We want our own heavy six-axis robot arm, floor-mounted. It's for machine builders who put handling cells together and have nobody to sell them a 170 kg arm without a whole cell attached. They'll fit it into their own machines, so it has to bolt down, plug in and take their tools without special parts. Figure on 600 a year.

It must carry 170 kg at 2650 mm, measured from the first axis to the wrist centre, with the load's centre up to 300 mm ahead of the tool flange. The three big axes should do at least 90 degrees a second, the wrist axes 150. Repeatability of ±0.3 mm is fine. The base has to turn a full circle, with no dead sector, and still have a hard stop. If the control fails and one of the first three axes overruns at full speed and load, it should end up in something cheap that a fitter can change on site. Tool flange to ISO 9409-1-125-6-M10. They also need 24 V, a few signals and their hoses carried at least as far as the upper arm. IP54. Our separate cabinet feeds it 400 V three-phase; leave that out. Keep the arm under 1,250 kg for the hoists our customers have, and the foot, connectors included, on a 1 m square floor plate.

Cost matters: I'd like the arm to leave here at about €22,000 in parts and labour. We're a casting and machining shop. We can cut gear teeth but can't grind them, and we don't build motors or precision gearboxes. Show me how you'd lay it out and where it's tight.

## Design

## What 170 kg does to each axis

The load's centre lies 240 + 300 = 540 mm ahead of the wrist centre. At full stretch it is about 2.88 m from the shoulder axis J2: 170 × 9.81 × 2.88 = 4,800 N m. The arm's own links add about 5,450, so J2 must hold 10,250 N m. J3 holds about 4,050. J5 holds 170 × 9.81 × 0.54 = 900, plus about 50 for the tilting body; with J5 at 90 degrees, J4 can see the same.

The links give the reach: 310 mm from J1 to J2, 1,167 for the lower arm, and √(225² + 1,170²) = 1,191 from elbow to wrist centre. J2 stops at 80 degrees forward, so the wrist centre gets 310 + 1,167 × sin 80° + 1,191 = 2,650 mm from J1. A lower arm of 1,150 mm would be enough only in a straight line, which J2 doesn't reach, and would fall 16 mm short.

## Choices that shape the arm

| Question | Taken | Rejected |
|---|---|---|
| How to hold 10,250 N m at J2 | Nitrogen spring beside the arm | Drive alone: nearly twice the 5,500 N m of the chosen reducer. Counterweight: 6,600 N m on a 0.5 m lever needs 1,350 kg, more than the whole arm may weigh |
| Where the wrist motors sit | J5 motor across the forearm with a belt; J6 motor inside the tilting body | All behind the elbow: long nested shafts and bevel gears, whose teeth we can't grind |
| How cables pass J1 and J4 | Hollow reducers, motors set to one side | Motors on the axes: cables must loop round the outside of a base that turns a full circle |
| How to stop J1 | A slider that the carousel pushes along | Fixed post: post and striker together cost about 8 degrees each way |

The J6 motor in the wrist costs little. It weighs 6.5 kg about 60 mm from J5, or 4 N m.

## The balancer and what it bends

The spring pushes with 50 to 64 kN on a 112 mm crank. With the arm 80 degrees forward its lever is 104 mm, so it gives about 6.6 kN m. It gives none with the arm upright. The J2 drive is left with an estimated 4,900 N m at worst. That lets J1, J2 and J3 share one motor, 1,800 a year of one type, which serves the cost aim.

The price is a tilt. The spring acts 139 mm beside the middle of the J2 reducer and tips it with nearly 9 kN m, so that reducer has taper roller bearings. Both spring pins are held on two sides in forks.

## Motors and reducers, axis by axis

Bought cycloidal reducers carry each next link on their own bearings. Motors have brakes and absolute encoders.

| Axis | Steady need, N m | Rated / peak, N m | Ratio | Speed, °/s |
|---|---|---|---|---|
| J1 | none on a level floor | 4,400 / 11,000 | 150 | 120 |
| J2 | 4,900 | 5,500 / 13,750 | 159 | 110 |
| J3 | 4,050 | 4,900 / 12,250 | 144 | 120 |
| J4 | 950 | 1,083 / 2,707 | 106 | 168 |
| J5 | 950 | 1,000 / 2,500 | 102 | 170 |
| J6 | none with the load centred | 549 / 1,374 | 101 | 280 |

J1 has to accelerate an estimated 2,900 kg m². Its peak torque gives 3.8 rad/s², so it reaches full speed in 0.55 s.

J1 and J4 each have one spur pair of our own ahead of the reducer. Unground teeth are acceptable there because the reducer divides their play. At J1, 0.16 mm at the 119 mm pitch radius, divided by 39, is 0.09 mm at 2,650 mm. The J1 flanks bear about 500 MPa at rated torque and 790 at the peak; nitrided 42CrMo4 takes about 1,000. The gears are hobbed to size and nitrided at a temperature that leaves the teeth their form; the bores are ground last, true to the teeth.

The J5 belt has a 5 mm pitch, is 25 mm wide and runs on two 40-tooth pulleys. At rated torque it pulls 12 / 0.0318 = 377 N.

## Pieces and how we make them

| Pieces | Material | Process and what it asks |
|---|---|---|
| Base, carousel, lower arm, elbow housing, wrist body | ductile iron | sand cast round cores, milled; draft mostly 1.5°, 4 mm stock on machined faces |
| Forearm, belt cover | aluminium A356 | sand cast, milled; forearm heat treated |
| Forearm adapter, J6 motor flange, motor plate, cable tubes, bearing cap | steel C45 | turned, drilled |
| Tool flange, balancer pins | 42CrMo4 | turned from tempered bar; pins ground |
| Pinions, wheels | 42CrMo4 | hobbed, nitrided |
| J1 stop slider | 42CrMo4 | sawn from tempered bar, milled |
| Crush tubes and cans | mild steel S235 | tube sawn, cans turned |
| Gib, J3 stop blocks | steel C45 | sawn from bright bar, drilled |
| Panel, lid, keeper, cable supports | mild steel S235 | laser cut, some bent |
| Gaskets; battery box; eye spacers; battery board | EPDM; ABS; acetal; FR4 | die cut; moulded; turned; etched and soldered |

At 600 a year, patterns pay for themselves and permanent moulds of this size do not. A cored casting puts the drums, lugs and cable ways into one piece that a welded frame would need many plates for. Iron is the cheap choice near the base. The forearm hangs on both J2 and J3, and in iron the same section would weigh about 2.6 times as much, so it is aluminium.

Each link is centred by a pilot alone. An 8 mm dowel in a slot that points at the axis only clocks it, so scatter in the dowel's distance does not bind.

## A full circle with a stop, and stops that fold

The J1 striker pushes a slider 45 mm either way along a pocket in the base. This allows about ±182 degrees, just past the controlled ±180.

At full speed J1 holds ½ × 2,900 × 2.09² = 6.3 kJ, and about 7.2 with the load 300 mm ahead. A steel tube at each end of the slider, 48.3 × 4 mm with 88 mm free, folds and absorbs an estimated 6.7 to 8.6 kJ, depending on the steel's yield. J2 and J3 have turned steel cans that work the same way, each held by one screw.

## Cables, sealing and the customer's tool

Two connectors stand on a panel at the rear. Their room has its own floor and partition, and the cables leave it through a seal. The bell of the base is open through J1, so it drains through a groove in the sole.

The bundle has 600 mm to twist in at J1 and 600 at J4: 300 and 333 degrees a metre. The encoder cables are rated for 360. A box on the elbow gives the tool 24 V, 2 A and four signals, and a bracket on the elbow's side has holes for a clamp that holds hoses clear of J4. Two pads on the lower arm's outer side are tapped for the same clamp, as hoses would otherwise hang free from the carousel to the elbow.

## Building and servicing it

The order is base, stop slider, J1 reducer, carousel, lower arm, balancer, elbow, forearm, wrist, harness, belt, connector panel. The balancer is pinned empty and charged last. The J5 input shaft is built on the bench with its bearings, seal and cap, and goes in from the belt's side. The encoder batteries come out on their own lid. The J6 grease drains at the tool flange's rim, so the tool can stay on. Two reamed holes at each joint take a gauge that resets its zero.

## Check against the brief

- **170 kg, 300 mm ahead:** the drives suffice on rated torque, but the whole isn't shown yet. J5 is tightest, at 950 of 1,000 N m, of which the tilting body's 50 is an estimate to be confirmed by weighing. The balancer's loss of push in the cold, and the strength and fatigue of the castings and their screw joints, must be worked out. The reducers' tilt ratings are still to be confirmed.
- **2650 mm reach:** met, with J2 at its 80 degrees forward.
- **Speeds:** met; the slowest are 110 and 168 degrees a second.
- **±0.3 mm:** to be tested.
- **Full circle with a stop:** met, ±180 degrees.
- **Overrun:** missed as drawn, and to be tested by crushing one piece of each size. With the softest steel and the load 300 mm ahead, J1, J2 and the front stop of J3 fall slightly short. The J1 sum leaves out the drive, which may still push with up to 11,000 / 0.258 = 43 kN; the new tubes must absorb that too, and the new cans the push of the J2 and J3 drives. The front J3 can has little room: the belt cover meets the lower arm soon after the fold it counts on. A full-speed crash may leave a slight set in the base's stop pocket and in the carousel, and may overload the main bearings, so they must be checked and the zeros reset. The tubes and cans must be longer and fold at a lower force, so that only they give way; their sizes have to be worked out. That takes room in the base's pocket and round the balancer, more stroke in the balancer's spring, and a few degrees of J3's range.
- **Tool flange, tool signals, 400 V:** met, with six M10 on a 125 mm circle, an 80 mm recess and a 10 mm dowel hole; 24 V, 2 A and four signals at the elbow; and 400 V motors.
- **Hoses:** missed. The carousel, lower arm, elbow and forearm have tapped holes for them, but no hoses or clamps are fitted. Hoses and clamps must be fitted from the base to the elbow, through a new opening in the base's bell. Whether J1's tube has room for them beside the cables, and whether they bear the twist there, has to be worked out.
- **IP54:** to be tested.
- **Under 1,250 kg:** met, about 1,100 kg.
- **1 m square:** met for the arm itself. The foot is 750 mm square, and the connectors reach 454 mm behind the axis. The cabinet's plugs stand out further and must be checked.
- **Bolts down, plugs in:** eight 22 mm holes take M20 anchors, and both inlets are catalogue connectors. The anchors' pull in a full-speed stop isn't shown and needs a sum before release.
- **€22,000:** not costed; quotes and shop hours have to be added up before release. Served by one main motor type, iron sand castings and the gas spring.

Other weak spots: J4's cable twist leaves only 8% in hand, so the bundle's life there must be tested, and the forearm casting may hide a void beside the cable strap's pad, so the first ones should be cut open there.

I haven't yet drawn the hoses with their clamps and their opening in the base, the balancer's longer stroke or the new tubes and cans into the model that follows. All of these hold up its release, and the patterns of the base, the carousel, the lower arm and the elbow housing depend on them.

design.py (build123d, millimetres) builds the pieces and their assembly, and ends with product, the parts list, where each made piece names the folder of its shop programs. Its other words: bodies: what moves as one, the first standing still; joins: how the copies of a body hold; joints: a tree, each at 0 in the pose drawn; stops: copies that meet at the end of a range; loops: pins that close a linkage; couples: gears, screws, belts and cables; followers: pushed along until they touch; order: each copy with the way it comes from, and how far; show: about six seconds of the product at work; stands: false if it is held, hung or bolted down; mounted: what a wall, door or bench holds; pushed: stays until it is moved on; in_place: wound, tied or threaded where it sits; yearly: how many are made in a year; spec: the ratings, loads, sizes and flows of such a product; drives: what moves each axis; tools: tool points with their payload; harnesses: wires and cables with their ends, holds and runs, cut to length. Part 1 of 5:

FILE: design.py
"""Six-axis floor-mounted robot arm, 170 kg at 2650 mm."""

import math
from bisect import bisect
from collections import namedtuple
from functools import cache
from itertools import accumulate

from build123d import *


# Each link has its own frame: X forward (along the link), Y to the robot's left, Z up (rearward on the lower arm).
# ---- Axes
SHOULDER_X, SHOULDER_Z = 310, 670
ARM_LENGTH = 1167
ELBOW_OFFSET = 225
FOREARM_LENGTH = 1170
FLANGE_X = 240
POSE = {"J1": -22, "J2": -40, "J3": 18, "J4": 4, "J5": 19, "J6": 0}
LIMITS = {"J1": (-180, 180), "J2": (-60, 80), "J3": (-95, 80), "J4": (-200, 200), "J5": (-120, 120), "J6": (-360, 360)}
OVERRUN = 1  # degrees from the ends of the range of J2 and J3 to their stops

# ---- Shop sizes
STOCK = 4  # on the machined faces of castings
DRAFT = 1.5
SLOPE = math.tan(math.radians(DRAFT))
LEAD = 1  # lead-in chamfer of seats
PLAY = 0.06  # off the diameter of pilots and pins
PRESS = 0.03  # interference of dowels and keys
RING_PRESS, RING_SLIP = 0.01, 0.02  # a bearing ring that is tight (k5, M7), and one that slides (g6, H7)
PITCH = {3: 0.5, 4: 0.7, 5: 0.8, 6: 1, 8: 1.25, 10: 1.5, 12: 1.75, 16: 2, 20: 2.5}
CLEAR = {3: 3.4, 4: 4.5, 5: 5.5, 6: 6.6, 8: 9, 10: 11, 12: 13.5, 16: 17.5}
HEAD = {3: 5.5, 4: 7, 5: 8.5, 6: 10, 8: 13, 10: 16, 12: 18, 16: 24}
SINK = {5: 10, 6: 11, 8: 15, 10: 18, 12: 20, 16: 26}
HEX_KEY = {3: 2.5, 4: 3, 5: 4, 6: 5, 8: 6, 10: 8, 12: 10, 16: 14}
DOWEL_D, DOWEL_L = 8, 20
DOWEL_SLOT, DOWEL_SLOT_DEPTH, DOWEL_SLOT_R = (DOWEL_D + 2, DOWEL_D + PLAY), 11, 3.5  # in each link, for the dowel of its carrier
TOOLING_D, TOOLING_SINK = 8.5, 18
PORT = 10  # grease inlets and drains
T_CUTTER = 50
ZERO_D, ZERO_DEPTH = 6, 8
WAY = {"+X": Vector(1, 0, 0), "-X": Vector(-1, 0, 0), "+Y": Vector(0, 1, 0), "-Y": Vector(0, -1, 0), "+Z": Vector(0, 0, 1), "-Z": Vector(0, 0, -1)}

# ---- Cycloidal reducers: z = 0 is the carrier's output face, the unit lies below it
# through: the carrier's screws pass through it into the link. cluster: their angles about each of the three posts.
Reducer = namedtuple("Reducer", "od pcd count screw body length front back hub hub_pcd cluster hub_screw through case_tapped bore sun planet dowel ratio rated kg")
R1 = Reducer(od=440, pcd=406, count=24, screw=12, body=376, length=140, front=28, back=60, hub=330, hub_pcd=296, cluster=(-33, -22, -11, 11, 22, 33), hub_screw=12,
             through=True, case_tapped=False, bore=132, sun=128, planet=90, dowel=148, ratio=39, rated=4400, kg=92)
R2 = Reducer(od=340, pcd=318, count=24, screw=12, body=296, length=102, front=22, back=49, hub=248, hub_pcd=206, cluster=(-25.5, -8.5, 8.5, 25.5), hub_screw=16,
             through=True, case_tapped=True, bore=58, sun=32, planet=82, dowel=64, ratio=159, rated=5500, kg=55)
R3 = Reducer(od=325, pcd=302, count=24, screw=10, body=280, length=102, front=18, back=45, hub=232, hub_pcd=190, cluster=range(-39, 40, 13), hub_screw=12,
             through=False, case_tapped=False, bore=58, sun=32, planet=68, dowel=-100, ratio=144, rated=4900, kg=50)
R4 = Reducer(od=290, pcd=268, count=16, screw=10, body=236, length=80, front=20, back=42, hub=190, hub_pcd=158, cluster=(-24, -8, 8, 24), hub_screw=10,
             through=False, case_tapped=False, bore=80, sun=76, planet=48, dowel=58, ratio=36.75, rated=1180, kg=24)
R5 = Reducer(od=208, pcd=188, count=16, screw=8, body=168, length=64, front=18, back=36, hub=134, hub_pcd=104, cluster=(-22, 0, 22), hub_screw=10,
             through=True, case_tapped=True, bore=38, sun=22, planet=46, dowel=34, ratio=102, rated=1000, kg=12)
R6 = Reducer(od=186, pcd=168, count=16, screw=8, body=150, length=64, front=30, back=46, hub=118, hub_pcd=100, cluster=(-22, 0, 22), hub_screw=8,
             through=False, case_tapped=False, bore=34, sun=20, planet=40, dowel=30, ratio=101, rated=600, kg=9)
CRANKS = (0, 120, 240)
PLANET_DEPTH = 14  # pockets of the first stage in the output face
CASE_SETBACK = 6
SEAL_WIDTH, SEAL_LIP = 7, 1
CORD = 3  # O-ring on the case's pilot

# ---- Servo motors: z = 0 is the flange face, the shaft points up, the sockets stand toward +X
Motor = namedtuple("Motor", "size pilot pcd screw shaft shaft_length key key_top end_screw flange length stack cap cap_length plug kw torque amps kg")
MAIN = Motor(size=180, pilot=114.3, pcd=200, screw=12, shaft=35, shaft_length=79, key=10, key_top=20.5, end_screw=8, flange=22, length=346, stack=192, cap=108, cap_length=72, plug=23, kw=6.6, torque=42, amps=21.6, kg=39)
MID = Motor(size=130, pilot=110, pcd=145, screw=8, shaft=22, shaft_length=55, key=6, key_top=13.5, end_screw=8, flange=14, length=206, stack=95, cap=96, cap_length=44, plug=17, kw=2.5, torque=12, amps=6.2, kg=12.5)
SMALL = Motor(size=100, pilot=95, pcd=115, screw=8, shaft=19, shaft_length=45, key=6, key_top=12, end_screw=5, flange=12, length=150, stack=69, cap=80, cap_length=36, plug=17, kw=2, torque=6.4, amps=5.3, kg=6.5)
MOTOR_SCREWS = (45, 135, 225, 315)
PILOT_HEIGHT = 4
SHAFT_SHOULDER = 5
SOCKET_HEIGHT = 18

# ---- Spur stages of the two hollow axes, their ball bearings (bore, outside, width) and cable tubes
Stage = namedtuple("Stage", "pinion wheel width hub pcd flange bearing tube tube_bore tube_length tube_flange tube_pcd")
MODULE, BACKLASH = 2, 0.08
S1 = Stage(pinion=31, wheel=119, width=24, hub=52, pcd=130, flange=150, bearing=(100, 125, 13), tube=80, tube_bore=70, tube_length=232, tube_flange=114, tube_pcd=99)
S4 = Stage(pinion=27, wheel=78, width=20, hub=38, pcd=92, flange=110, bearing=(65, 85, 10), tube=50, tube_bore=42, tube_length=180, tube_flange=78, tube_pcd=66)
J1_CENTRES, J4_CENTRES = (MODULE * (s.pinion + s.wheel) / 2 for s in (S1, S4))
WHEEL_SCREWS, TUBE_SCREWS = range(0, 360, 60), range(45, 360, 90)
TUBE_FLANGE_T = 6
J1_WHEEL_Z, J1_ROOF_Z, J1_LOWER_BEARING = 350, 380, 16
J4_WHEEL_X, J4_BACK_X = 170, 144
WAVE_SPRINGS = {1: (124, 117, 0.8, 2.5, 6), 4: (84, 79, 0.6, 2, 6), 5: (46.6, 39.2, 0.6, 2.2, 4)}  # outside, bore, sheet, fitted height, waves: behind one outer ring, they take up the end float

# ---- Input shaft of J5: with its two bearings, its seal and their cap it is built on the bench, and goes in from the belt's side
J5_BEARING, J5_COLLAR, J5_COLLAR_LEAD = (25, 47, 12), 30, (27.4, 3)  # the seal slides up a cone of 23 degrees, closed side first
CAP_D, CAP_T, CAP_PILOT, CAP_LIP, CAP_OPENING, CAP_PCD, CAP_SCREWS = 92, 8, 60, 3, 41, 78, range(45, 360, 90)

# ---- O-rings of the gear chambers (bore, cord), each squeezed by a fifth: on a pilot's end, or in a recess under a flange
O_RINGS = {"J1 motor": (109, 2.5), "J4 motor": (105, 2.5), "J6 motor": (90, 2.5), "Flange": (114, 2), "J1 tube": (80, 2), "J4 tube": (50, 2), "J5 cap": (CAP_PILOT, 2)}
PILOT_SEAT = PILOT_HEIGHT + 2
GLAND_DEPTH, GLAND_WIDTH = 1.6, 2.7
J1_GLAND_Z = -120  # in the carrier's lower flange, round the cable tube
J1_DRAIN_Z, DRAIN_PIPE_L = -123, 40  # in the case, between the lower main bearing and its seal
# The carriers' faces, and the screws and dowels that pass a chamber's wall, take liquid sealant, which isn't drawn

# ---- Base
FOOT, FOOT_T, FOOT_CORNER, ANCHOR_Z = 750, 28, 70, 32
ANCHORS = [(sx * x, sy * y) for sx in (1, -1) for sy in (1, -1) for x, y in ((334, 258), (258, 334))]
BASE_TOP, NECK_D, NECK_Z, BELL_D, BASE_WALL = 266, 432, 205, 580, 22
BOX_X, BOX_W, BOX_TOP = -410, 330, 196  # connector box at the rear
PARTITION_X = -250  # a floor and this wall shut the box off from the bell, which is open through J1
ENTRY_Z, ENTRY_D, ENTRY_SIZE, ENTRY_SCREWS = 80, 44, (96, 72, 26), [(-39, 0), (39, 0)]  # the bundle's sealed way through the wall
ENTRY_LIP, ENTRY_SQUEEZE = (62, 8), 1.8
DRAIN_GROOVE = (150, 26, 6)  # in the sole: it lets out what falls through J1
PANEL_Z, PANEL_W, PANEL_H, PANEL_T, GASKET_T = 112, 316, 150, 6, 2
WINDOW_W, WINDOW_H = 276, 112
PANEL_SCREWS = [(u, v) for u in (-149, 0, 149) for v in (-66, 66)]
INLETS = {"power": (-58, 32), "signal": (-58, -32)}  # heavy-duty bulkhead housings, size 24 B, 57 wide over their levers
INLET_CUT, INLET_SCREWS = (112, 35), [(u, v) for u in (-65, 65) for v in (-16, 16)]
BOARD_AT, BOARD_SIZE, BOARD_T, BOARD_LIFT = (82, 0), (84, 76), 1.6, 10
BOARD_HOLES = [(u, v) for u in (-37, 37) for v in (-33, 33)]
HOLDER_HOLES = [(u, v - row) for u, v in ((-19.25, 6.95), (27.2, -4.95)) for row in (0, 20)]  # two AA cell holders
HATCH, HATCH_R, LID_SIZE, LID_T, LID_Z = (92, 84), 6, (116, 108), 3, PANEL_T + GASKET_T  # the board comes out on this lid to have its cells changed
LID_SCREWS = [(BOARD_AT[0] + u, BOARD_AT[1] + v) for u in (-52, 52) for v in (-48, 48)]
CELL_BOX_DEPTH, CELL_BOX_WALL, CELL_BOX_FLANGE, CELL_BOX_DRAFT = 50, 2, (106, 108), 2  # behind the hatch: it keeps fingers from the 400 V wires
CELL_BOX_SCREWS = [(u, v) for u in (-30, 30) for v in (-49, 49)]
LEAD_SEAL_AT, LEAD_SEAL_D, LEAD_SEAL_BORE = (20, -20), 16, 6
EARTH_AT = (-126, 0)
EYE_BOLTS, EYE_BOLT_Z = [(x, y) for x in (-322, 322) for y in (-322, 322)], 54  # the robot is slung from four M20 eye bolts, which come off for work

# ---- Trailing stop of J1: the carousel's striker pushes a slider to either end of a pocket in the base, which allows a full turn and no more
# In a crash the steel tube that meets the pocket's end folds, and is then renewed.
STRIKER_ANGLE, STRIKER_W, STRIKER_R, DOG_Z, DOG_GROOVE_D = 27, 40, (236, 302), 285, 552
DOG_RELIEF = [(250, 0), (290, 0), (290, -58, 8), (250, -100)]  # room for the finger while a tube folds
SLIDER_R, SLIDER_Z, SLIDER_TRAVEL, SLIDER_PLAY = 258, 215, 45, 0.5
SLIDER, SLIDER_BODY, SLIDER_DEPTH = (80, 90, 90), (66, 63), 35
FINGER, FINGER_ROOT = (32, 36), 6.5
TONGUE = ((SLIDER[1] - SLIDER_BODY[0]) / 2, 14)  # it runs in a groove of the base; a ledge as wide runs under the gib
CRUSH_TUBE, CRUSH_SOCKET = (48.3, 4, 96), (49, 8)  # outside, wall, length; bore, depth
SLIDER_POCKET = (SLIDER[0] + 2 * (SLIDER_TRAVEL + CRUSH_TUBE[2] - CRUSH_SOCKET[1]), SLIDER[1] + 2 * SLIDER_PLAY)
ABUTMENT_H = 60
STOP_BAY = [(140, -110, 0), (210, -52, 20), (210, 75, 36), (146, 75, 30), (116, 102, 24)]  # half of the housing round the pocket, at the foot
STOP_BAY_ROOM = [(0, 74), (-100, 74, 20), (-130, 48, 20), (-182, 48, 16), (-182, -42, 10), (-100, -110, 10), (0, -110)]
GIB, GIB_SCREWS = (200, 60, 20), [(x, 7) for x in range(-80, 81, 40)]
GIB_Y = (SLIDER_BODY[0] + GIB[1]) / 2 + SLIDER_PLAY

# ---- Crush cans of the J2 and J3 stops: each is screwed to its seat through its floor, folds in a crash, and is then renewed
Can = namedtuple("Can", "d length screw")
J2_CAN, J3_CAN, CAN_WALL = Can(45, 60, 8), Can(32, 32, 5), 4.5
CAN_SCREW_L, CAN_TAP_DEPTH = 16, 14

# ---- Carousel
J1_FACE = BASE_TOP + R1.back
SKIRT_D, SKIRT_Z, SKIRT_T, TURRET_D = 546, 309, 36, 512
DECK_Z, DECK_TOP = 393, 415
DECK = [(376, 20, 40), (396, 150, 30), (200, 340, 30), (-184, 340, 12), (-184, 100, 0), (130, -205, 0)]
CHEEK_R, CHEEK_Y = 180, (50, 155)
POCKET_FLOOR_Y = 124  # of the two recesses in the pedestal: the web behind them bears the twist of the balancer and of J1
PEDESTAL_RIBS, PEDESTAL_RIB_T = [(220, -80), (335, 0)], 22  # x, and y of the toe
J2_FACE = 174
J1_MOTOR_Z, TUBE_SEAT_Z = 428, 420
SPINE_Y = (122, 150)
SPINE = [(200, 400, 0), (200, 625, 0), (-30, 622, 200), (-120, 636, 200), (-236, 636, 30), (-270, 535, 40), (-180, 400, 0)]
SPINE_WINDOW = (72, 516, 156)  # x, z, diameter
FORK_Y = (215, 309)  # the room for the balancer, in the tail and in the arm
FORK_GAP, FORK_BOSS_D = 91, 48  # between the machined bosses inside each fork
OUTER_Y = 345
TAIL = [(205, 398, 8), (106, 505, 400), (-20, 606, 300), (-110, 630, 150), (-212, 630, 14), (-231, 586, 40), (-292, 535, 24), (-230, 471, 60), (-188, 398, 10)]
TAIL_PIVOT = (-200, 533)
KEEPER_SCREWS = [(-44, 18), (-44, -18)]
TAIL_TAPS = [(-106, 577), (-147, 577)]
OUTLET_AT, OUTLET_SIZE = (-6, 455), (104, 74, 58)  # flange elbow of the conduit
OUTLET_SCREWS = [(u, v) for u in (-44, 44) for v in (-31, 31)]
PAD_Y = OUTER_Y + 2
Stop = namedtuple("Stop", "angle y side limit lug")  # angle: about J2, from forward toward up; side: the way round that the can points; lug: its reach from J2
FRONT_STOP, REAR_STOP = J2_STOPS = Stop(-32, 113, 1, LIMITS["J2"][1], 243), Stop(180, 126, -1, LIMITS["J2"][0], 276)
J2_STOP_R, J2_SEAT_DROP = 214, 44  # a can's axis touches this circle so far above its seat, and the arm stands square to it halfway through the fold
J2_LUG_W, J2_LUG_TIP, J2_LUG_ROOT = 56, 18, 104  # width, and depth under the seat
BUFFER_T, BUFFER_PLUG = 4, 6  # polyurethane cap on each can
J2_ZERO_SLANT = 20  # the setting gauge stands above the rear can
POST_AT = (170, -24)  # cable post beside the J1 loop

# ---- Balancer
CRANK = 112
CRANK_ANGLE = math.atan2(SHOULDER_Z - TAIL_PIVOT[1], SHOULDER_X - TAIL_PIVOT[0])  # no moment with the arm upright
CRANK_PIN = (CRANK * math.sin(CRANK_ANGLE), -CRANK * math.cos(CRANK_ANGLE))
BALANCER_Y = sum(FORK_Y) / 2
PIN_D, PIN_FLOOR_Y, PIN_CAP_D, PIN_CAP_T, PIN_PCD = 40, 200, 82, 9, 62
PIN_LENGTH = PAD_Y - PIN_FLOOR_Y - 1
PIN_SCREWS = (30, 150, 270)
EYE_D, EYE_BEARING = 84, (PIN_D, 68, 38)
SPACER_PLAY = 0.1
SPACER_D, SPACER_L = 48, (FORK_GAP - EYE_BEARING[2]) / 2 - 2 * SPACER_PLAY
BARREL_D, BARREL_END, ROD_D, ROD_END, PISTON_T = 86, 330, 70, 420, 14
STROKE, ROD_BORE = 110, 56  # the piston stays off the bottom while a J2 can folds
GAS_BAR, GAS_FORCE = 130, 50000  # with the rod out
GAS_PORT_X, GAS_PAD, GAS_SLANT = (108, 76), (58, 22, 4), 45  # charging valve and gauge, inward and up
KEEPER_T = 5

# ---- Lower arm: rows of x, y0, y1, z0, z1, corner radius
ARM_ROWS = [(-80, 180, 345, -136, 110, 20), (-20, 178, 345, -164, 130, 22), (50, 174, 345, -172, 140, 24), (130, 164, 345, -167, 144, 26), (170, 122, 345, -159, 145, 28),
            (216, 80, 345, -147, 146, 30), (300, 72, 345, -121, 148, 30), (460, 95, 345, -84, 153, 30), (610, 132, 345, -61, 163, 30), (730, 166, 345, -53, 175, 30),
            (850, 194, 345, -58, 186, 30), (977, 226, 345, -80, 189, 28), (1077, 230, 345, -110, 174, 24), (1167, 231, 345, -123, 123, 20)]
ARM_WALL = 18
ARM_ROOM = (170, 1077)  # below it the metal ties the crank pin's outer ear to the disc
DISC_R, DISC_Y = 171, 158
HEAD_R, HEAD_Y = 129, 226
J3_FACE = HEAD_Y + 5
RECESS_D, RECESS_Y, RECESS_FLOOR, HEAD_POCKET_D = 228, 300, 24, 142
EAR_EDGE = [(-110, -200, 0), (-52, -200, 0), (-62, -128, 60), (-52, -50, 55), (70, -14, 200), (172, 22, 40), (262, 200, 0), (-110, 200, 0)]
FORK_SLOT = [(-200, -190, 0), (-110, -190, 0), (-62, -136, 0), (0, -155, 0), (66, -156, 36), (190, -4, 0), (320, 190, 0), (-200, 190, 0)]
FORK_ROOT_R = 8
# Two notches in the fork clear the balancer while a J2 can folds
BARREL_NOTCH = (416, 190, 45, 36)  # x, z, slant, corner radius: in the rear wall
ROD_NOTCH = (-68, BALANCER_Y, 100, ROD_D, 34)  # x, y, length, width, corner radius: in the front wall
GREASE_SLOT = (88, 236, 76, 32, 35)  # x, y, length, width, slant: reaches the rod eye
ARM_PAD, ARM_FEET = (206, -68, 62, 46), 13.5
DATUM_PAD, DATUM_Y = (300, 0, 160, 124), 68  # on the inner side
ARM_SADDLES = [(305, 62), (922, 62)]
ARM_HOSES = (430, 790)  # pads on the outer side, across the parting, for clamps of the tool's hoses
CORE_HOLES, CORE_PLUG_D = [(520, 232, 160), (860, 272, 190)], 52  # on the rear face
HEEL = [(187, -6), (242, -6), (242, 60), (220, 90), (178, 62), (187, 30, 100)]  # it lands on the front buffer
HEEL_Y = (88, 160)  # its inner side, and the side of the notches that clear the cans

# ---- Elbow housing
J3_DRUM_R, J3_DRUM_Y = 170, (75, J3_FACE - R3.back)
J4_FACE = 267
J4_DRUM_R, J4_DRUM_X = 153, (116, J4_FACE - R4.back)
ELBOW_SIDE_Y = 156
ELBOW_CHEEK = [(30, -158, 0), (128, -114, 120), (218, 60, 90), (218, 292, 30), (112, 312, 44), (70, 150, 40), (0, 120, 0)]
ELBOW_WEB, ELBOW_WEB_T = [(92, 80, -104), (142, 28, -50), (180, -16, 16), (204, -80, 116)], 28  # x, far edge, z
ELBOW_WINDOW = (50, 10, 56, 84, 24)  # y, z, width, height, radius
ELBOW_SADDLE = (22, 130, 244)
ELBOW_TAPS = [(184, 256), (138, 256), (184, 166)]
J3_STOP_R, J3_STOP_LEAD = 191, 44  # a block stands so many degrees from the lower arm's middle when its pad meets a can on the arm's lug
J3_STOP_ANGLES = (LIMITS["J3"][1] + OVERRUN + J3_STOP_LEAD - 90, LIMITS["J3"][0] - OVERRUN - J3_STOP_LEAD + 270)
STOP_BLOCK, STOP_GRIP, STOP_SCREWS = (96, 50, 35), 18, [(-28, 0), (28, 0)]
STOP_PAD = (48, 32, 3)  # polyurethane
STOP_PAD_Z = STOP_BLOCK[2] - STOP_PAD[1] / 2 - 1
STOP_DOWEL, STOP_DOWEL_DEPTH = (20, 50), 24
J3_LUG_Y, J3_LUG_FACE = J3_DRUM_Y[1] - 2, 48  # on the lower arm
J3_SEAT_DROP = STOP_BLOCK[0] / 2 + STOP_PAD[2] + J3_CAN.length  # from the middle of a block
TOOL_BOX_AT, TOOL_BOX_SIZE = (16, 52), (64, 46, 44)  # y, z on the front face
J4_MOTOR_BOSS = MID.size + 8
BRACKET_AT, BRACKET_SLANT, BRACKET_TIP = (165, 200), 10, 185  # x, z on the side of that boss: it carries the tool's hoses past the J4 ring
ELBOW_CLAMP_AT = (-70, 316)  # y, z on the rear face

# ---- Forearm: tube rows of x, y0, y1, z0, z1, fullness; side housing rows with a corner radius
ADAPTER_D, ADAPTER_X, ADAPTER_SPIGOT = 268, 285, 190
FOREARM_PCD, FOREARM_SCREWS, FOREARM_FLANGE_T = 246, [22.5 * k + 11.25 for k in range(16)], 18
TUBE_ROWS = [(296, -112, 112, -112, 112, 2), (360, -110, 108, -109, 109, 2), (460, -99, 96, -96, 96, 2), (560, -92, 90, -90, 90, 2.1), (680, -95, 94, -90, 90, 2.3),
             (800, -104, 104, -95, 95, 2.7), (920, -104, 112, -96, 96, 3.2), (1030, -100, 116, -96, 96, 3.4)]
SIDE_Y = (80, 165)
BARREL_R = 116
SIDE_ROWS = [(490, 30, 84, -16, 16, 8), (560, 30, 110, -38, 38, 12), (640, 30, 146, -56, 56, 16), (710, 30, 169, -66, 66, 16), (780, 36, 170, -82, 82, 12), (860, 48, 170, -102, 102, 9),
             (930, 58, 170, -107, 107, 7), (985, 68, 170, -107, 107, 7), (1040, 86, 170, -108, 108, 7), (1100, 98, 170, -109, 109, 7), (1165, 98, 170, -112, 112, 7)]
SIDE_ROOM = [(570, 20, 98, -26, 26, 10), (640, 20, 130, -42, 42, 12), (710, 20, 146, -52, 52, 12), (780, 20, 146, -64, 64, 12), (850, 20, 146, -71, 71, 12),
             (980, 20, 146, -71, 71, 12), (1100, 20, 146, -71, 71, 12)]  # 6 clear of the J5 motor
FOREARM_WALL = 11
MOUTH = [(1046, 92, 0), (1000, 78, 100), (890, -34, 300), (808, -88, 60), (786, -150, 0), (1046, -150, 0)]  # its edge runs out into the two chords that carry the wrist
HAND_HOLE_X, HAND_HOLE_D = 758, 84
J5_FACE = 74
BELT_PITCH, BELT_TEETH, BELT_W, PULLEY_TEETH, PULLEY_L = 5, 140, 25, 40, 30  # HTD 5M
BELT_CENTRES = (BELT_TEETH - PULLEY_TEETH) * BELT_PITCH / 2
PULLEY_R = PULLEY_TEETH * BELT_PITCH / (2 * math.pi)
PULLEY_Y = SIDE_Y[1] + 2
J5_MOTOR_X, J5_MOTOR_Y = FOREARM_LENGTH - BELT_CENTRES, 141
SLIDE_D, SLIDE_T, SLIDE_PCD, SLIDE_TRAVEL, SLIDE_SCREWS = 178, 12, 162, 4, (-105, -75, 75, 105)  # motor plate that tensions the belt
COVER_R, COVER_RIM, COVER_H, COVER_WALL = 105, 8, 40, 5
COVER_SCREWS = [(x, s * (COVER_R - 6.5)) for x in (0, -112, -224) for s in (1, -1)] + [(COVER_R - 6.5, 0), (6.5 - BELT_CENTRES - COVER_R, 0)]
PEDESTAL_X, PEDESTAL = 732, (26, 44)  # inside, under the hand hole: it holds the cable clamp on the axis
FOREARM_BOSSES = [(780, y, -99) for y in (-50, -16)]  # under the tube, for a clamp of the tool's hoses
STRAP_X, STRAP_Y, STRAP_SLANT, STRAP_SCREWS = 755, -108, 27, [(-15, 0), (15, 0)]

# ---- Wrist
WRIST_R, WRIST_X, WRIST_BORE, WRIST_FLAT_Y = 93, (-82, 136), 146, 78
J6_FACE, J6_MOTOR_X = 212, 130
WRIST_WINDOW = (-22, 76, 40)  # x, length, width: for the motor's plugs
CLIP_X, CLIP_Y = 62, -116  # the boss for the clip of the motor's leads
TOOL_D, TOOL_PCD, TOOL_RECESS, TOOL_DOWEL = 160, 125, 80, 10  # ISO 9409-1-125-6-M10
TOOL_SCREWS = range(30, 360, 60)
J6_MARK_ANGLE = -30

# ---- Cable supports: each bears a hand's 200 N; their bends have a radius of one thickness
STRIP_T, SADDLE_T = 6, 2
SADDLE_L, SADDLE_W, SADDLE_H, SADDLE_SPAN, SADDLE_PITCH = 100, 40, 18, 50, 84
POST_H, POST_FOOT, POST_W, POST_SCREWS = 300, 54, 60, [(32, -18), (32, 18)]
STRAP_TAIL, STRAP_TIP, STRAP_W, STRAP_CLIP = 27, 143, 30, (131, -7)
Clamp = namedtuple("Clamp", "bore length pitch height")  # DIN 3015-1
CLAMPS = {"J1": Clamp(25, 50, 33, 36), "Elbow": Clamp(16, 42, 26, 33), "J4": Clamp(12.7, 42, 26, 33)}
CLAMP_W, CLAMP_PLATE_T = 30, 3
CONDUIT_D = 50

# ---- Where the units sit in their links
J1_UNIT = Plane((0, 0, J1_FACE), WAY["-Y"], WAY["+Z"])  # base and carousel
J1_MOTOR = Plane((0, -J1_CENTRES, J1_MOTOR_Z), WAY["+X"], WAY["-Z"])  # carousel
J2_CASE = Plane((SHOULDER_X, J2_FACE, SHOULDER_Z), WAY["+X"], WAY["+Y"])
J2_MOTOR = Plane((SHOULDER_X, CHEEK_Y[0], SHOULDER_Z), WAY["-X"], WAY["+Y"])
J2_UNIT = Plane((0, J2_FACE, 0), (CRANK_PIN[0], 0, CRANK_PIN[1]), WAY["+Y"])  # lower arm
J3_UNIT = Plane((ARM_LENGTH, J3_FACE, 0), WAY["-Z"], WAY["+Y"])
CRANK_SEAT = Plane((CRANK_PIN[0], PAD_Y, CRANK_PIN[1]), WAY["+X"], WAY["+Y"])
J3_CASE = Plane((0, J3_FACE, 0), WAY["+X"], WAY["+Y"])  # elbow
J3_MOTOR = Plane((0, J3_DRUM_Y[0], 0), WAY["+X"], WAY["+Y"])
J4_CASE = Plane((J4_FACE, 0, ELBOW_OFFSET), WAY["+Y"], WAY["+X"])
J4_MOTOR = Plane((J4_DRUM_X[0], -J4_CENTRES, ELBOW_OFFSET), WAY["-Y"], WAY["+X"])
J4_TUBE = Plane((J4_DRUM_X[0], 0, ELBOW_OFFSET), WAY["+Y"], WAY["-X"])
TOOL_BOX = Plane((J4_DRUM_X[1], *TOOL_BOX_AT), WAY["+Y"], WAY["+X"])
BRACKET = Plane((BRACKET_AT[0], -J4_CENTRES - J4_MOTOR_BOSS / 2, BRACKET_AT[1]), WAY["+X"].rotate(Axis.Y, BRACKET_SLANT), WAY["-Y"])
J4_UNIT = Plane((J4_FACE, 0, 0), WAY["+Y"], WAY["+X"])  # forearm
J5_CASE = Plane((FOREARM_LENGTH, J5_FACE, 0), WAY["+X"], WAY["-Y"])
J5_MOTOR = Plane((J5_MOTOR_X, J5_MOTOR_Y, 0), WAY["-X"], WAY["+Y"])
COVER_SEAT = Plane((FOREARM_LENGTH, SIDE_Y[1], 0), WAY["+X"], WAY["+Y"])
J5_UNIT = Plane((0, J5_FACE, 0), WAY["+X"], WAY["-Y"])  # wrist
J6_UNIT = Plane((J6_FACE, 0, 0), WAY["+Z"], WAY["+X"])
J6_MOTOR = Plane((J6_MOTOR_X, 0, 0), WAY["-Y"], WAY["+X"])
PANEL = Plane((BOX_X, 0, PANEL_Z), WAY["-Y"], WAY["-X"])  # base
OUTLET = Plane((OUTLET_AT[0], PAD_Y, OUTLET_AT[1]), WAY["+X"], WAY["+Y"])  # carousel
TAIL_SEAT = Plane((TAIL_PIVOT[0], PAD_Y, TAIL_PIVOT[1]), WAY["+X"], WAY["+Y"])
POST = Plane((*POST_AT, TUBE_SEAT_Z), WAY["-Y"], WAY["+Z"])
ENTRY = Plane((PARTITION_X, 0, ENTRY_Z), WAY["-Y"], WAY["-X"])
BASE_EARTH = Plane((PARTITION_X - 4, 76, ENTRY_Z), WAY["-Y"], WAY["-X"])
SLIDER_SEAT = Plane(Vector(-SLIDER_R, 0, SLIDER_Z).rotate(Axis.Z, STRIKER_ANGLE), WAY["+Y"].rotate(Axis.Z, STRIKER_ANGLE), WAY["+Z"])
GIB_SEAT = Plane(SLIDER_SEAT.location * Pos(0, GIB_Y, SLIDER_DEPTH))
J3_STOP_SEATS = [Plane(Vector(J3_STOP_R, J3_DRUM_Y[1], 0).rotate(Axis.Y, -angle), WAY[way].rotate(Axis.Y, -angle), WAY["+Y"]) for angle, way in zip(J3_STOP_ANGLES, ("-Z", "+Z"))]
J2_CAN_SEATS = [Plane(Vector(J2_STOP_R, s.y, -s.side * J2_SEAT_DROP).rotate(Axis.Y, -s.angle) + (SHOULDER_X, 0, SHOULDER_Z), WAY["+Y"], Vector(0, 0, s.side).rotate(Axis.Y, -s.angle))
                for s in J2_STOPS]  # carousel
J3_CAN_SEATS = [Plane(Vector(-J3_STOP_R, J3_DRUM_Y[1] + STOP_PAD_Z, -side * J3_SEAT_DROP).rotate(Axis.Y, side * J3_STOP_LEAD) + (ARM_LENGTH, 0, 0), WAY["+Y"],
                      Vector(0, 0, side).rotate(Axis.Y, side * J3_STOP_LEAD)) for side in (-1, 1)]  # lower arm
CLIP_SEAT = Plane((CLIP_X, CLIP_Y, 0), WAY["+Z"], WAY["-Y"])
ARM_SADDLE_SEATS = [Plane((x, PAD_Y, z), WAY["+X"], WAY["+Y"]) for x, z in ARM_SADDLES]
ARM_HOSE_SEATS = [Plane((x, PAD_Y, 0), WAY["+Z"], WAY["+Y"]) for x in ARM_HOSES]
ELBOW_SADDLE_SEAT = Plane(ELBOW_SADDLE, WAY["+Y"], WAY["+Z"])
STRAP = Plane((STRAP_X, STRAP_Y, 0), WAY["+X"].rotate(Axis.Y, STRAP_SLANT), WAY["-Y"])
CLAMP_SEATS = {"J1": Plane((STRIP_T, 0, POST_H - 20), WAY["+Y"], WAY["+X"]),  # on the cable post
               "Elbow": Plane((J4_DRUM_X[0], *ELBOW_CLAMP_AT), WAY["+Z"], WAY["-X"]),
               "J4": Plane((PEDESTAL_X, -CLAMPS["J4"].height / 2, 0), WAY["+Z"], WAY["+Y"])}  # forearm
SADDLE_SCREWS = [(-SADDLE_PITCH / 2, 0), (SADDLE_PITCH / 2, 0)]
TOOL_BOX_SCREWS = [(-22, -14), (22, 14)]


# ======== Shapes that many pieces use
def outline(corners, plane=Plane.XY):
    """A polygon of (u, v) or (u, v, radius) corners."""
    with BuildSketch() as sketch:
        area = sum(a[0] * b[1] - a[1] * b[0] for a, b in zip(corners, [*corners[1:], corners[0]]))
        Polygon(*[c[:2] for c in (corners if area > 0 else corners[::-1])], align=None)
        for u, v, radius in (c for c in corners if len(c) > 2 and c[2]):
            fillet(sketch.vertices().sort_by_distance((u, v, 0))[0], radius)
    return plane * sketch.sketch


def turned(corners, plane=Plane.XY):
    """A body of (radius, z) corners, revolved about the plane's normal."""
    with BuildPart() as body:
        revolve(outline(corners, Plane.XZ), Axis.Z)
    return plane * body.part


def ring(outside, bore, z0, z1, plane=Plane.XY):
    return turned([(bore / 2, z0), (outside / 2, z0), (outside / 2, z1), (bore / 2, z1)], plane)


def about_y(x, z):
    return Plane((x, 0, z), WAY["+X"], WAY["+Y"])


def about_x(y=0, z=0):
    return Plane((0, y, z), WAY["+Y"], WAY["+X"])


def oblong(u, v, length, width, radius=0):
    return [(u + a * length / 2, v + b * width / 2, radius) for a, b in ((-1, -1), (1, -1), (1, 1), (-1, 1))]


def wall(corners, axis, start, end, edge=0, taper=0):
    """An outline drawn across an axis (X: y, z; Y: x, z; Z: x, y) and extruded along it, with its rims rounded."""
    plane = {"X": Plane.YZ.offset(start), "Y": Plane.XZ.offset(-start), "Z": Plane.XY.offset(start)}[axis]
    with BuildPart() as body:
        extrude(outline(corners, plane), abs(end - start), dir=WAY[("+" if end > start else "-") + axis], taper=taper)
        if edge:
            faces = body.faces().sort_by(getattr(Axis, axis))
            fillet(faces[0].edges() + faces[-1].edges(), edge)
    return body.part


def parted(corners, height):
    """An outline on the parting z = 0, drafted both ways."""
    with BuildPart() as body:
        extrude(outline(corners), height, both=True, taper=DRAFT)
    return body.part


def drum(x, radius, y0, y1):
    """A joint's barrel about Y, its ends drafted from the parting."""
    rise = radius * SLOPE
    with BuildPart() as body:
        add(ring(2 * radius, 0, y0 - 2 * rise, y1 + 2 * rise, about_y(x, 0)))
        add(parted(oblong(x, (y0 + y1) / 2, 3 * radius, y1 - y0 + 2 * rise), radius + 5), mode=Mode.INTERSECT)
    return body.part


def blend(shape, radius):
    """Adds a shape to the casting that is being built and fillets its root."""
    add(shape)
    fillet(edges(Select.NEW), radius)


def box_section(x, y0, y1, z0, z1, radius):
    corners = [(y1, 0), (y1 - z1 * SLOPE, z1, radius), (y0 + z1 * SLOPE, z1, radius), (y0, 0), (y0 - z0 * SLOPE, z0, radius), (y1 + z0 * SLOPE, z0, radius)]
    points = [Vector(x, *c[:2]) for c in corners]
    edges, last = [], points[0]
    for k in range(1, 7):
        here = points[k % 6]
        if k % 3:
            back, on = (points[k - 1] - here).normalized(), (points[(k + 1) % 6] - here).normalized()
            half = math.radians(back.get_angle(on)) / 2
            start, end = here + back * (radius / math.tan(half)), here + on * (radius / math.tan(half))
            edges += [Edge.make_line(last, start), Edge.make_three_point_arc(start, here + (back + on).normalized() * (radius / math.sin(half) - radius), end)]
            last = end
        else:
            edges.append(Edge.make_line(last, here))
            last = here
    return Wire(edges)


def round_section(x, y0, y1, z0, z1, fullness):
    """Fullness 2 is an ellipse, 6 nearly a square."""
    y, half, edges = (y0 + y1) / 2, (y1 - y0) / 2, []
    for high in (z1, z0):
        turns = [k * math.pi / 400 for k in range(401)]
        rise = [math.sin(t) ** (2 / fullness) if 0 < k < 400 else 0 for k, t in enumerate(turns)]
        fine = [Vector(x, y + (half - SLOPE * abs(high) * r) * math.copysign(abs(math.cos(t)) ** (2 / fullness), math.cos(t)), high * r) for t, r in zip(turns, rise)]
        run = [0, *accumulate((b - a).length for a, b in zip(fine, fine[1:]))]
        spots = [(bisect(run, s := run[-1] * k / 12) - 1, s) for k in range(1, 12)]
        points = [fine[0], *(fine[i] + (fine[i + 1] - fine[i]) * ((s - run[i]) / (run[i + 1] - run[i])) for i, s in spots), fine[-1]]
        ways = [Vector(0, -SLOPE * abs(high), way * high).normalized() * (run[-1] / 12) for way in (1, -1)]
        edges.append(Edge.make_spline(points, ways, parameters=list(range(13)), scale=False))
    return Wire(edges)


def lofted(rows, section, count=24):
    """A smooth body along X. Its sections stand at even steps on curves that pass through the rows and never overshoot them."""
    steps = [math.hypot(b[0] - a[0], max(abs(v - u) for u, v in zip(a[1:5], b[1:5]))) for a, b in zip(rows, rows[1:])]
    rates = [[(v - u) / h for u, v in zip(a, b)] for a, b, h in zip(rows, rows[1:], steps)]
    slopes = [rates[0], *([2 * p * q / (p + q) if p * q > 0 else 0 for p, q in zip(a, b)] for a, b in zip(rates, rates[1:])), rates[-1]]
    sections = []
    for i in range(count):
        s, k = i * sum(steps) / (count - 1), 0
        while k < len(steps) - 1 and s > steps[k]:
            s, k = s - steps[k], k + 1
        t, h = s / steps[k], steps[k]
        sections.append(section(*((1 + 2 * t) * (1 - t) ** 2 * a + t * (1 - t) ** 2 * h * p + t * t * (3 - 2 * t) * b + t * t * (t - 1) * h * q
                                  for a, b, p, q in zip(rows[k], rows[k + 1], slopes[k], slopes[k + 1]))))
    return Solid.make_loft(sections)


def inset(rows, thickness, corner=None):
    return [(x, y0 + thickness, y1 - thickness, z0 + thickness, z1 - thickness, corner or k) for x, y0, y1, z0, z1, k in rows]


def polar(radius, angle):
    return radius * math.cos(math.radians(angle)), radius * math.sin(math.radians(angle))


def spots(plane, points, z=0):
    return [plane.from_local_coords((u, v, z)) for u, v in points]


def circle_of(plane, pcd, angles, z=0):
    return spots(plane, [polar(pcd / 2, a) for a in angles], z)


def case_circle(r, plane, z):
    return circle_of(plane, r.pcd, [(k + 0.5) * 360 / r.count for k in range(r.count)], z)


def hub_circle(r, plane, z=0):
    return circle_of(plane, r.hub_pcd, [crank + 60 + a for crank in CRANKS for a in r.cluster], z)


def dowel_spot(r, plane, z=0):
    return circle_of(plane, 2 * r.dowel, [180], z)


def motor_circle(m, plane, z=0):
    return circle_of(plane, m.pcd, MOTOR_SCREWS, z)


# ======== Machined features. way: the side that the tool comes from; at: the middle of the floor; height: of the metal above it
Land = namedtuple("Land", "name way at d bore height", defaults=(0, 2 * STOCK + 2))  # an open round face
Flat = namedtuple("Flat", "name way at size height radius turn cored", defaults=(2 * STOCK + 2, 11, 0, False))  # an oblong pad or pocket
Groove = namedtuple("Groove", "name way at length d height turn")  # the way of a T-slot cutter along a pocket's wall
Seat = namedtuple("Seat", "name way at d height bore cored fit", defaults=(0, False, False))  # a round recess; bore: what is open in its floor
Back = namedtuple("Back", "name way at d bore height")  # a flange's far face
Fork = namedtuple("Fork", "name way at d bore height")  # the two inner faces of a fork, reached through its bore
Holes = namedtuple("Holes", "name way points d depth kind", defaults=("drill",))  # drill, point (blind), sink, bore, ream, tap; the last two also "through"


def direction(way):
    """A slanted way is a vector."""
    return WAY[way] if isinstance(way, str) else way


def facing(way, at=(0, 0, 0)):
    return Plane(at, WAY["+Y" if "X" in way else "+X"], WAY[way]) if isinstance(way, str) else Plane(at, z_dir=way)


def tap_drill(h):
    """Diameter and full depth of the hole that is drilled before tapping or reaming."""
    if "ream" in h.kind:
        return round(h.d - 0.2, 1), h.depth + 0.5 * (h.kind == "ream")
    return round(h.d - PITCH[h.d], 2), h.depth + (3 * PITCH[h.d] if h.kind == "tap" else 0)


def cutters(f):
    if isinstance(f, Holes):
        corners = [(0, 0.5), (f.d / 2, 0.5), (f.d / 2, -f.depth), (0, -f.depth)]
        if f.kind == "bore":
            corners[1:2] = [(f.d / 2 + LEAD + 0.5, 0.5), (f.d / 2, -LEAD)]
        if f.kind == "point":
            corners[3] = (0, -f.depth - 0.3 * f.d)
        if f.kind in ("tap", "ream"):
            d, depth = tap_drill(f)
            corners[3:] = [(d / 2, -f.depth), (d / 2, -depth), (0, -depth)]
        hole = turned(corners)
        return [facing(f.way, p) * hole for p in f.points]
    plane = facing(f.way, f.at)
    if isinstance(f, Flat):
        return [plane.location * Rot(0, 0, f.turn) * wall(oblong(0, 0, *f.size, f.radius), "Z", 0, f.height)]
    if isinstance(f, Groove):
        with BuildPart() as groove:
            with BuildSketch():
                SlotOverall(f.length, f.d, rotation=90 + f.turn)
            extrude(amount=f.height)
        return [plane * groove.part]
    if isinstance(f, Back):
        return [ring(f.d + 4 * STOCK, f.bore, -f.height, 0, plane)]
    if isinstance(f, Seat) and f.fit:
        return [turned([(0, 0), (f.d / 2, 0), (f.d / 2, f.height - LEAD), (f.d / 2 + LEAD, f.height), (0, f.height)], plane)]
    return [ring(f.d, 0, 0, f.height, plane)]


def machine(features):
    """Cuts the features from the part that is being built."""
    add([cutter for f in features for cutter in cutters(f)], mode=Mode.SUBTRACT)


def threads_of(features):
    return [{"male": False, "d": f.d, "pitch": PITCH[f.d], "from": Vector(p), "to": Vector(p) - direction(f.way) * f.depth}
            for f in features if isinstance(f, Holes) and "tap" in f.kind for p in f.points]


def tooling_holes(way, points, depth, sunk=0):
    # For the screws that hold the piece on the fixture plate
    return [Holes("tooling heads", way, points, TOOLING_SINK, sunk, "point")] * bool(sunk) + [Holes("tooling holes", way, points, TOOLING_D, depth)]


def gland(way, face, bore):
    """The recess for an O-ring round the mouth of a bore."""
    return Seat("O-ring recess", way, Vector(face) - WAY[way] * GLAND_DEPTH, bore + 2 * GLAND_WIDTH, GLAND_DEPTH, bore - 10)


def dowel_slot(way, r, unit):
    """It points at the axis: the pilot alone centres the link, and the dowel only clocks it."""
    turn = round(facing(way).x_dir.get_signed_angle(unit.x_dir, WAY[way]), 3) % 180
    return Flat("dowel slot", way, dowel_spot(r, unit, DOWEL_SLOT_DEPTH)[0], DOWEL_SLOT, DOWEL_SLOT_DEPTH, DOWEL_SLOT_R, turn)


def grease_ports(way, points, depth):
    return [Holes("grease ways", way, points, 6, depth), Holes("grease ports", way, points, PORT, 11, "tap")]


def zero_hole(way, at):
    # One on each side of every joint: the two pins of the setting gauge enter them only with the axis at zero
    return Holes("zero hole", way, [at], ZERO_D, ZERO_DEPTH, "ream")


def j2_zero_hole(centre, rearward, radius):
    way = WAY[rearward].rotate(Axis.Y, J2_ZERO_SLANT)
    return zero_hole(way, way * radius + centre)


def can_holes(can, seats):
    return [Holes("can screw", seat.z_dir, [seat.origin], can.screw, CAN_TAP_DEPTH, "tap") for seat in seats]


def clamp_spots(name, plane=Plane.XY, z=0):
    return spots(plane, [(side * CLAMPS[name].pitch / 2, 0) for side in (-1, 1)], z)


def clamp_holes(name, way, depth, kind="tap"):
    return Holes("clamp screws", way, clamp_spots(name, CLAMP_SEATS[name]), 6, depth, kind)


def fork_bosses(x, z):
    r, height = FORK_BOSS_D / 2, (FORK_Y[1] - FORK_Y[0] - FORK_GAP) / 2 + STOCK
    return [turned([(0, -2), (r + 1.5, -2), (r, height), (0, height)], facing(way, (x, y, z))) for way, y in zip(("+Y", "-Y"), FORK_Y)]


def fork_faces(x, z):
    return Fork("fork faces", "+Y", (x, BALANCER_Y - FORK_GAP / 2, z), FORK_BOSS_D + 4, PIN_D, FORK_GAP)


# ======== Base
BASE_JIG = [
    *tooling_holes("-Z", [(-180, 335, 0), (180, 335, 0), (180, -335, 0), (-80, -335, 0)], FOOT_T, 8),
    Holes("anchor holes", "+Z", [(x, y, ANCHOR_Z) for x, y in ANCHORS], 22, ANCHOR_Z),
    Holes("foot dowels", "+Z", [(0, y, FOOT_T) for y in (-335, 335)], 16, FOOT_T, "ream through"),
    Holes("panel screws", "-X", spots(PANEL, PANEL_SCREWS, -GASKET_T), 6, 13, "tap"),
    Holes("entry screws", "-X", spots(ENTRY, ENTRY_SCREWS), 6, 12, "tap"),
    Holes("earth screw", "-X", [BASE_EARTH.origin], 6, 12, "tap"),
    Holes("eye bolts", "+Z", spots(Plane.XY, EYE_BOLTS, EYE_BOLT_Z), 20, 33, "tap"),
    Holes("drain opening", "-Y", [(0, -NECK_D / 2 - 8, J1_FACE + J1_DRAIN_Z)], 20, 34),
    zero_hole("-Y", (0, -NECK_D / 2 - 1, BASE_TOP - 16)),
]

BASE_CUTS = [
    Flat("sole", "-Z", (0, 0, 0), (10 - 2 * BOX_X, FOOT + 40), STOCK + 2),
    Flat("drain groove", "-Z", ((BELL_D + FOOT) / 4 - BASE_WALL / 2, 0, DRAIN_GROOVE[2]), DRAIN_GROOVE[:2], DRAIN_GROOVE[2]),
    Land("reducer face", "+Z", (0, 0, BASE_TOP), NECK_D + 10, R1.body - 2 * STOCK, STOCK + 1),
    Seat("reducer seat", "+Z", (0, 0, BASE_TOP - 46), R1.body, 46, R1.body - 2 * STOCK, True, True),
    *[Land("anchor boss", "+Z", (x, y, ANCHOR_Z), 53, 0, STOCK + 1) for x, y in ANCHORS],
    Holes("reducer screws", "+Z", case_circle(R1, J1_UNIT, -R1.back), R1.screw, 27, "tap"),
    *[Land("eye bolt boss", "+Z", p, 58, 0, 24) for p in spots(Plane.XY, EYE_BOLTS, EYE_BOLT_Z)],
    Flat("gib face", "+Z", spots(GIB_SEAT, [(0, 18)])[0], (GIB[1] + 10, GIB[0] + 16), STOCK + 1, turn=STRIKER_ANGLE),
    Flat("slider pocket", "+Z", spots(SLIDER_SEAT, [(0, TONGUE[0])])[0], SLIDER_POCKET[::-1], ABUTMENT_H, turn=STRIKER_ANGLE, cored=True),
    Groove("tongue groove", "+Z", spots(SLIDER_SEAT, [(0, (T_CUTTER - SLIDER_POCKET[1]) / 2)])[0], SLIDER_POCKET[0] - 2, T_CUTTER, TONGUE[1] + SLIDER_PLAY, STRIKER_ANGLE),
    Holes("gib screws", "+Z", spots(GIB_SEAT, GIB_SCREWS), 12, 24, "tap"),
]


@cache
def base_skin():
    with BuildPart() as skin:
        add(wall(oblong(0, 0, FOOT, FOOT, FOOT_CORNER), "Z", -STOCK, FOOT_T, taper=3))
        fillet(skin.edges().group_by(Axis.Z)[-1], 6)
        add(turned([(0, 10), (BELL_D / 2 + 40, 10), (BELL_D / 2 + 40, FOOT_T - 6), (BELL_D / 2, FOOT_T + 4, 24), (NECK_D / 2 + 2, NECK_Z, 60), (NECK_D / 2, BASE_TOP + STOCK), (0, BASE_TOP + STOCK)]))
        box = wall(oblong(BOX_X / 2 - 58, 0, -BOX_X - 98, BOX_W + 14, 22), "Z", -STOCK, BOX_TOP, taper=DRAFT)
        blend(box.fillet(8, box.edges().group_by(Axis.Z)[-1]), 10)
        split(bisect_by=Plane.YZ.offset(BOX_X + GASKET_T))
        with BuildPart(mode=Mode.PRIVATE) as rib:  # gussets toward the anchors
            loft([outline(oblong(340, 0, 250, 30, 12), Plane.XY.offset(FOOT_T - 2)), outline(oblong(205, 0, 30, 18, 8), Plane.XY.offset(NECK_Z - 8))])
        with PolarLocations(0, 4, 45):
            blend(rib.part, 6)
        with Locations(*ANCHORS):
            blend(turned([(0, FOOT_T - 2), (30, FOOT_T - 2), (22, ANCHOR_Z + STOCK), (0, ANCHOR_Z + STOCK)]), 3)
        with Locations(*EYE_BOLTS):
            add(turned([(0, FOOT_T - 2), (31, FOOT_T - 2), (25, EYE_BOLT_Z + STOCK), (0, EYE_BOLT_Z + STOCK)]))
        with BuildPart():  # the stop's housing, with an abutment at each end
            add(SLIDER_SEAT * wall(STOP_BAY + [(-u, v, r) for u, v, r in STOP_BAY[::-1]], "Z", FOOT_T - 2 - SLIDER_Z, ABUTMENT_H, taper=DRAFT))
            for low in (oblong(0, 0, SLIDER_POCKET[0] - 2 * STOCK, 300), oblong(0, -110, 500, 120)):
                add(SLIDER_SEAT * wall(low, "Z", ABUTMENT_H, SLIDER_DEPTH + STOCK, taper=DRAFT), mode=Mode.SUBTRACT)
            add(SLIDER_SEAT * wall(oblong(0, TONGUE[0], SLIDER_POCKET[0] - 3 * STOCK, SLIDER_POCKET[1] - 2 * STOCK, 10), "Z", SLIDER_DEPTH + STOCK, STOCK, taper=DRAFT), mode=Mode.SUBTRACT)
    return skin.part


@cache
def base_cores():
    bell, neck, seat, width = BELL_D / 2 - BASE_WALL, NECK_D / 2 - BASE_WALL, R1.body / 2 - STOCK, BOX_W - 40
    with BuildPart() as core:
        add(turned([(0, -50), (bell - 4, -50), (bell, -STOCK), (bell - 2, FOOT_T, 20), (neck, NECK_Z, 20), (neck - 1, BASE_TOP - 48), (seat, BASE_TOP - 36), (seat - 3, BASE_TOP + 50), (0, BASE_TOP + 50)]))
        split(bisect_by=Plane.YZ.offset(PARTITION_X + BASE_WALL))
        with BuildPart():
            add(SLIDER_SEAT * wall(STOP_BAY_ROOM, "Z", -50 - SLIDER_Z, -BASE_WALL, 6))
            split(bisect_by=Plane.XZ.offset(width / 2 + BASE_WALL))
    with BuildPart() as box:
        add(wall(oblong((BOX_X + BASE_WALL - 120) / 2, 0, -BOX_X - BASE_WALL - 120, width, 12), "Z", BASE_WALL, BOX_TOP - BASE_WALL, 6))
        with BuildPart(mode=Mode.SUBTRACT):  # the bell's wall, with a flat for the cable entry and a boss for the earth screw
            add(turned([(0, 0), (BELL_D / 2, 0), (BELL_D / 2, FOOT_T + 4), (NECK_D / 2 + 2, NECK_Z), (0, NECK_Z)]))
            split(bisect_by=Plane.YZ.offset(PARTITION_X))
            add(turned([(0, -12), (15, -12), (13, 0), (0, 0)], BASE_EARTH))
        add(wall(oblong(0, PANEL_Z, WINDOW_W, WINDOW_H, 12), "X", BOX_X - 50, BOX_X + 2 * BASE_WALL))
        add(ring(ENTRY_D, 0, -BASE_WALL, 10, ENTRY))
    return [core.part, box.part]


def make_base():
    with BuildPart() as base:
        add(base_skin())
        add(base_cores(), mode=Mode.SUBTRACT)
        machine(BASE_JIG + BASE_CUTS)
    return base.part


# ======== Carousel
J1_PORTS = [(x, y, TUBE_SEAT_Z) for x, y in (polar(95, 150), polar(95, 190))]  # inlet and vent; the drain is at the foot of the reducer
J2_PORTS = circle_of(J2_MOTOR, 236, (90, 270))
ZERO_MARK = Plane((SHOULDER_X + CHEEK_R + 2, 125, SHOULDER_Z + 14), WAY["+Y"], WAY["+X"])
J1_SEAT_DEPTH = S1.bearing[2] + WAVE_SPRINGS[1][3]
WELL_D, WELL_Z, WELL_WALL = 76, J1_FACE + 8, 12  # the room for the J1 pinion
CAROUSEL_JIG = [
    *tooling_holes("+Z", circle_of(Plane.XY, 414, (-35, 70, 110, 170, 215), DECK_TOP + 1), DECK_TOP - DECK_Z),
    *tooling_holes("-Y", [(20, SPINE_Y[0], 606)], SPINE_Y[1] - SPINE_Y[0]),
    *tooling_holes("-Y", [(56, REAR_STOP.y - J2_LUG_W / 2, 610)], J2_LUG_W),
    *tooling_holes("-Y", [(x, CHEEK_Y[0] + 8, 462) for x in (198, 300)], POCKET_FLOOR_Y - CHEEK_Y[0] - 7),
    Holes("pin pilot", "+Y", [TAIL_SEAT.origin], PIN_D - 0.5, PIN_LENGTH + 3, "point"),
    *can_holes(J2_CAN, J2_CAN_SEATS),
    zero_hole("-Y", (0, -SKIRT_D / 2, SKIRT_Z + 16)),
    j2_zero_hole((SHOULDER_X, CHEEK_Y[1] - 45, SHOULDER_Z), "-X", CHEEK_R),
]
CAROUSEL_CUTS = [
    Seat("hub face", "-Z", (0, 0, J1_FACE - 5), R1.hub + 50, STOCK + 1, 240),
    Seat("carrier seat", "-Z", J1_UNIT.origin, R1.hub, 5, 240, False, True),
    Seat("wheel chamber", "-Z", (0, 0, J1_ROOF_Z), 256, J1_ROOF_Z - J1_FACE, 70, True),
    Seat("bearing seat", "-Z", (0, 0, J1_ROOF_Z + J1_SEAT_DEPTH), S1.bearing[1] + RING_SLIP, J1_SEAT_DEPTH, 70, False, True),
    Seat("bearing relief", "-Z", (0, 0, J1_ROOF_Z + J1_SEAT_DEPTH + 2), S1.bearing[1] - 9, 2, 70),
    Seat("tube bore", "-Z", (0, 0, TUBE_SEAT_Z), S1.tube, TUBE_SEAT_Z - J1_ROOF_Z - S1.bearing[2], 70, True),
    Holes("carrier screws", "-Z", hub_circle(R1, J1_UNIT), R1.hub_screw, 27, "tap"),
    dowel_slot("-Z", R1, J1_UNIT),
    Flat("J1 motor pad", "+Z", J1_MOTOR.origin, (MAIN.size + 16, MAIN.size + 16), STOCK + 1),
    Seat("tube face", "+Z", (0, 0, TUBE_SEAT_Z), S1.tube_flange + 4, 13, 70),
    gland("+Z", (0, 0, TUBE_SEAT_Z), S1.tube),
    Seat("J1 motor pilot", "+Z", J1_MOTOR.offset(PILOT_SEAT).origin, MAIN.pilot, PILOT_SEAT, 0, False, True),
    Seat("pinion well", "+Z", (0, -J1_CENTRES, WELL_Z), WELL_D, J1_MOTOR_Z - PILOT_SEAT - WELL_Z),
    Holes("J1 motor screws", "+Z", motor_circle(MAIN, J1_MOTOR), MAIN.screw, 22, "tap"),
    Holes("tube screws", "+Z", circle_of(Plane.XY, S1.tube_pcd, TUBE_SCREWS, TUBE_SEAT_Z), 5, 12, "tap"),
    *[Land("port spot face", "+Z", p, 24, 0, STOCK + 1) for p in J1_PORTS],
    *grease_ports("+Z", J1_PORTS, TUBE_SEAT_Z - J1_ROOF_Z),
    Flat("post pad", "+Z", spots(POST, [(POST_FOOT / 2, 0)])[0], (POST_W + 16, POST_FOOT + 16), STOCK + 1),
    Holes("post screws", "+Z", spots(POST, POST_SCREWS), 8, 17, "tap"),
    Land("cheek face", "+Y", (SHOULDER_X, CHEEK_Y[1], SHOULDER_Z), 2 * CHEEK_R + 6, R2.od - 10, STOCK + 1),
    Seat("case recess", "+Y", J2_CASE.offset(-R2.back).origin, R2.od + 4, CHEEK_Y[1] - J2_FACE + R2.back, R2.body - 2 * STOCK, True),
    Seat("case seat", "+Y", J2_CASE.offset(-R2.length - 3).origin, R2.body, R2.length + 3 - R2.back, 100, True, True),
    Seat("J2 motor pilot", "+Y", J2_MOTOR.offset(-STOCK - 1).origin, MAIN.pilot, 26, 100, True),
    Flat("keeper pad", "+Y", spots(TAIL_SEAT, [(-14, 0)])[0], (110, 84), STOCK + 1),
    Flat("outlet pad", "+Y", OUTLET.origin, (OUTLET_SIZE[0] + 16, OUTLET_SIZE[1] + 16), STOCK + 3),
    Holes("pin bore", "+Y", [TAIL_SEAT.origin], PIN_D, PAD_Y - PIN_FLOOR_Y, "bore"),
    fork_faces(*TAIL_PIVOT),
    Holes("keeper screws", "+Y", spots(TAIL_SEAT, KEEPER_SCREWS), 10, 18, "tap"),
    Holes("outlet screws", "+Y", spots(OUTLET, OUTLET_SCREWS), 5, 12, "tap"),
    Holes("dress pack holes", "+Y", [(x, OUTER_Y, z) for x, z in TAIL_TAPS], 10, 18, "tap"),
    Land("J2 motor face", "-Y", J2_MOTOR.origin, 2 * CHEEK_R, 100, STOCK + 1),
    gland("-Y", J2_MOTOR.origin, MAIN.pilot),
    Holes("case screws", "-Y", case_circle(R2, J2_CASE, CHEEK_Y[0] - J2_FACE), CLEAR[R2.screw], J2_FACE - R2.back - CHEEK_Y[0]),
    Holes("J2 motor screws", "-Y", motor_circle(MAIN, J2_MOTOR), MAIN.screw, 19, "tap through"),
    Holes("J2 grease ports", "-Y", J2_PORTS, PORT, 19, "tap through"),
]
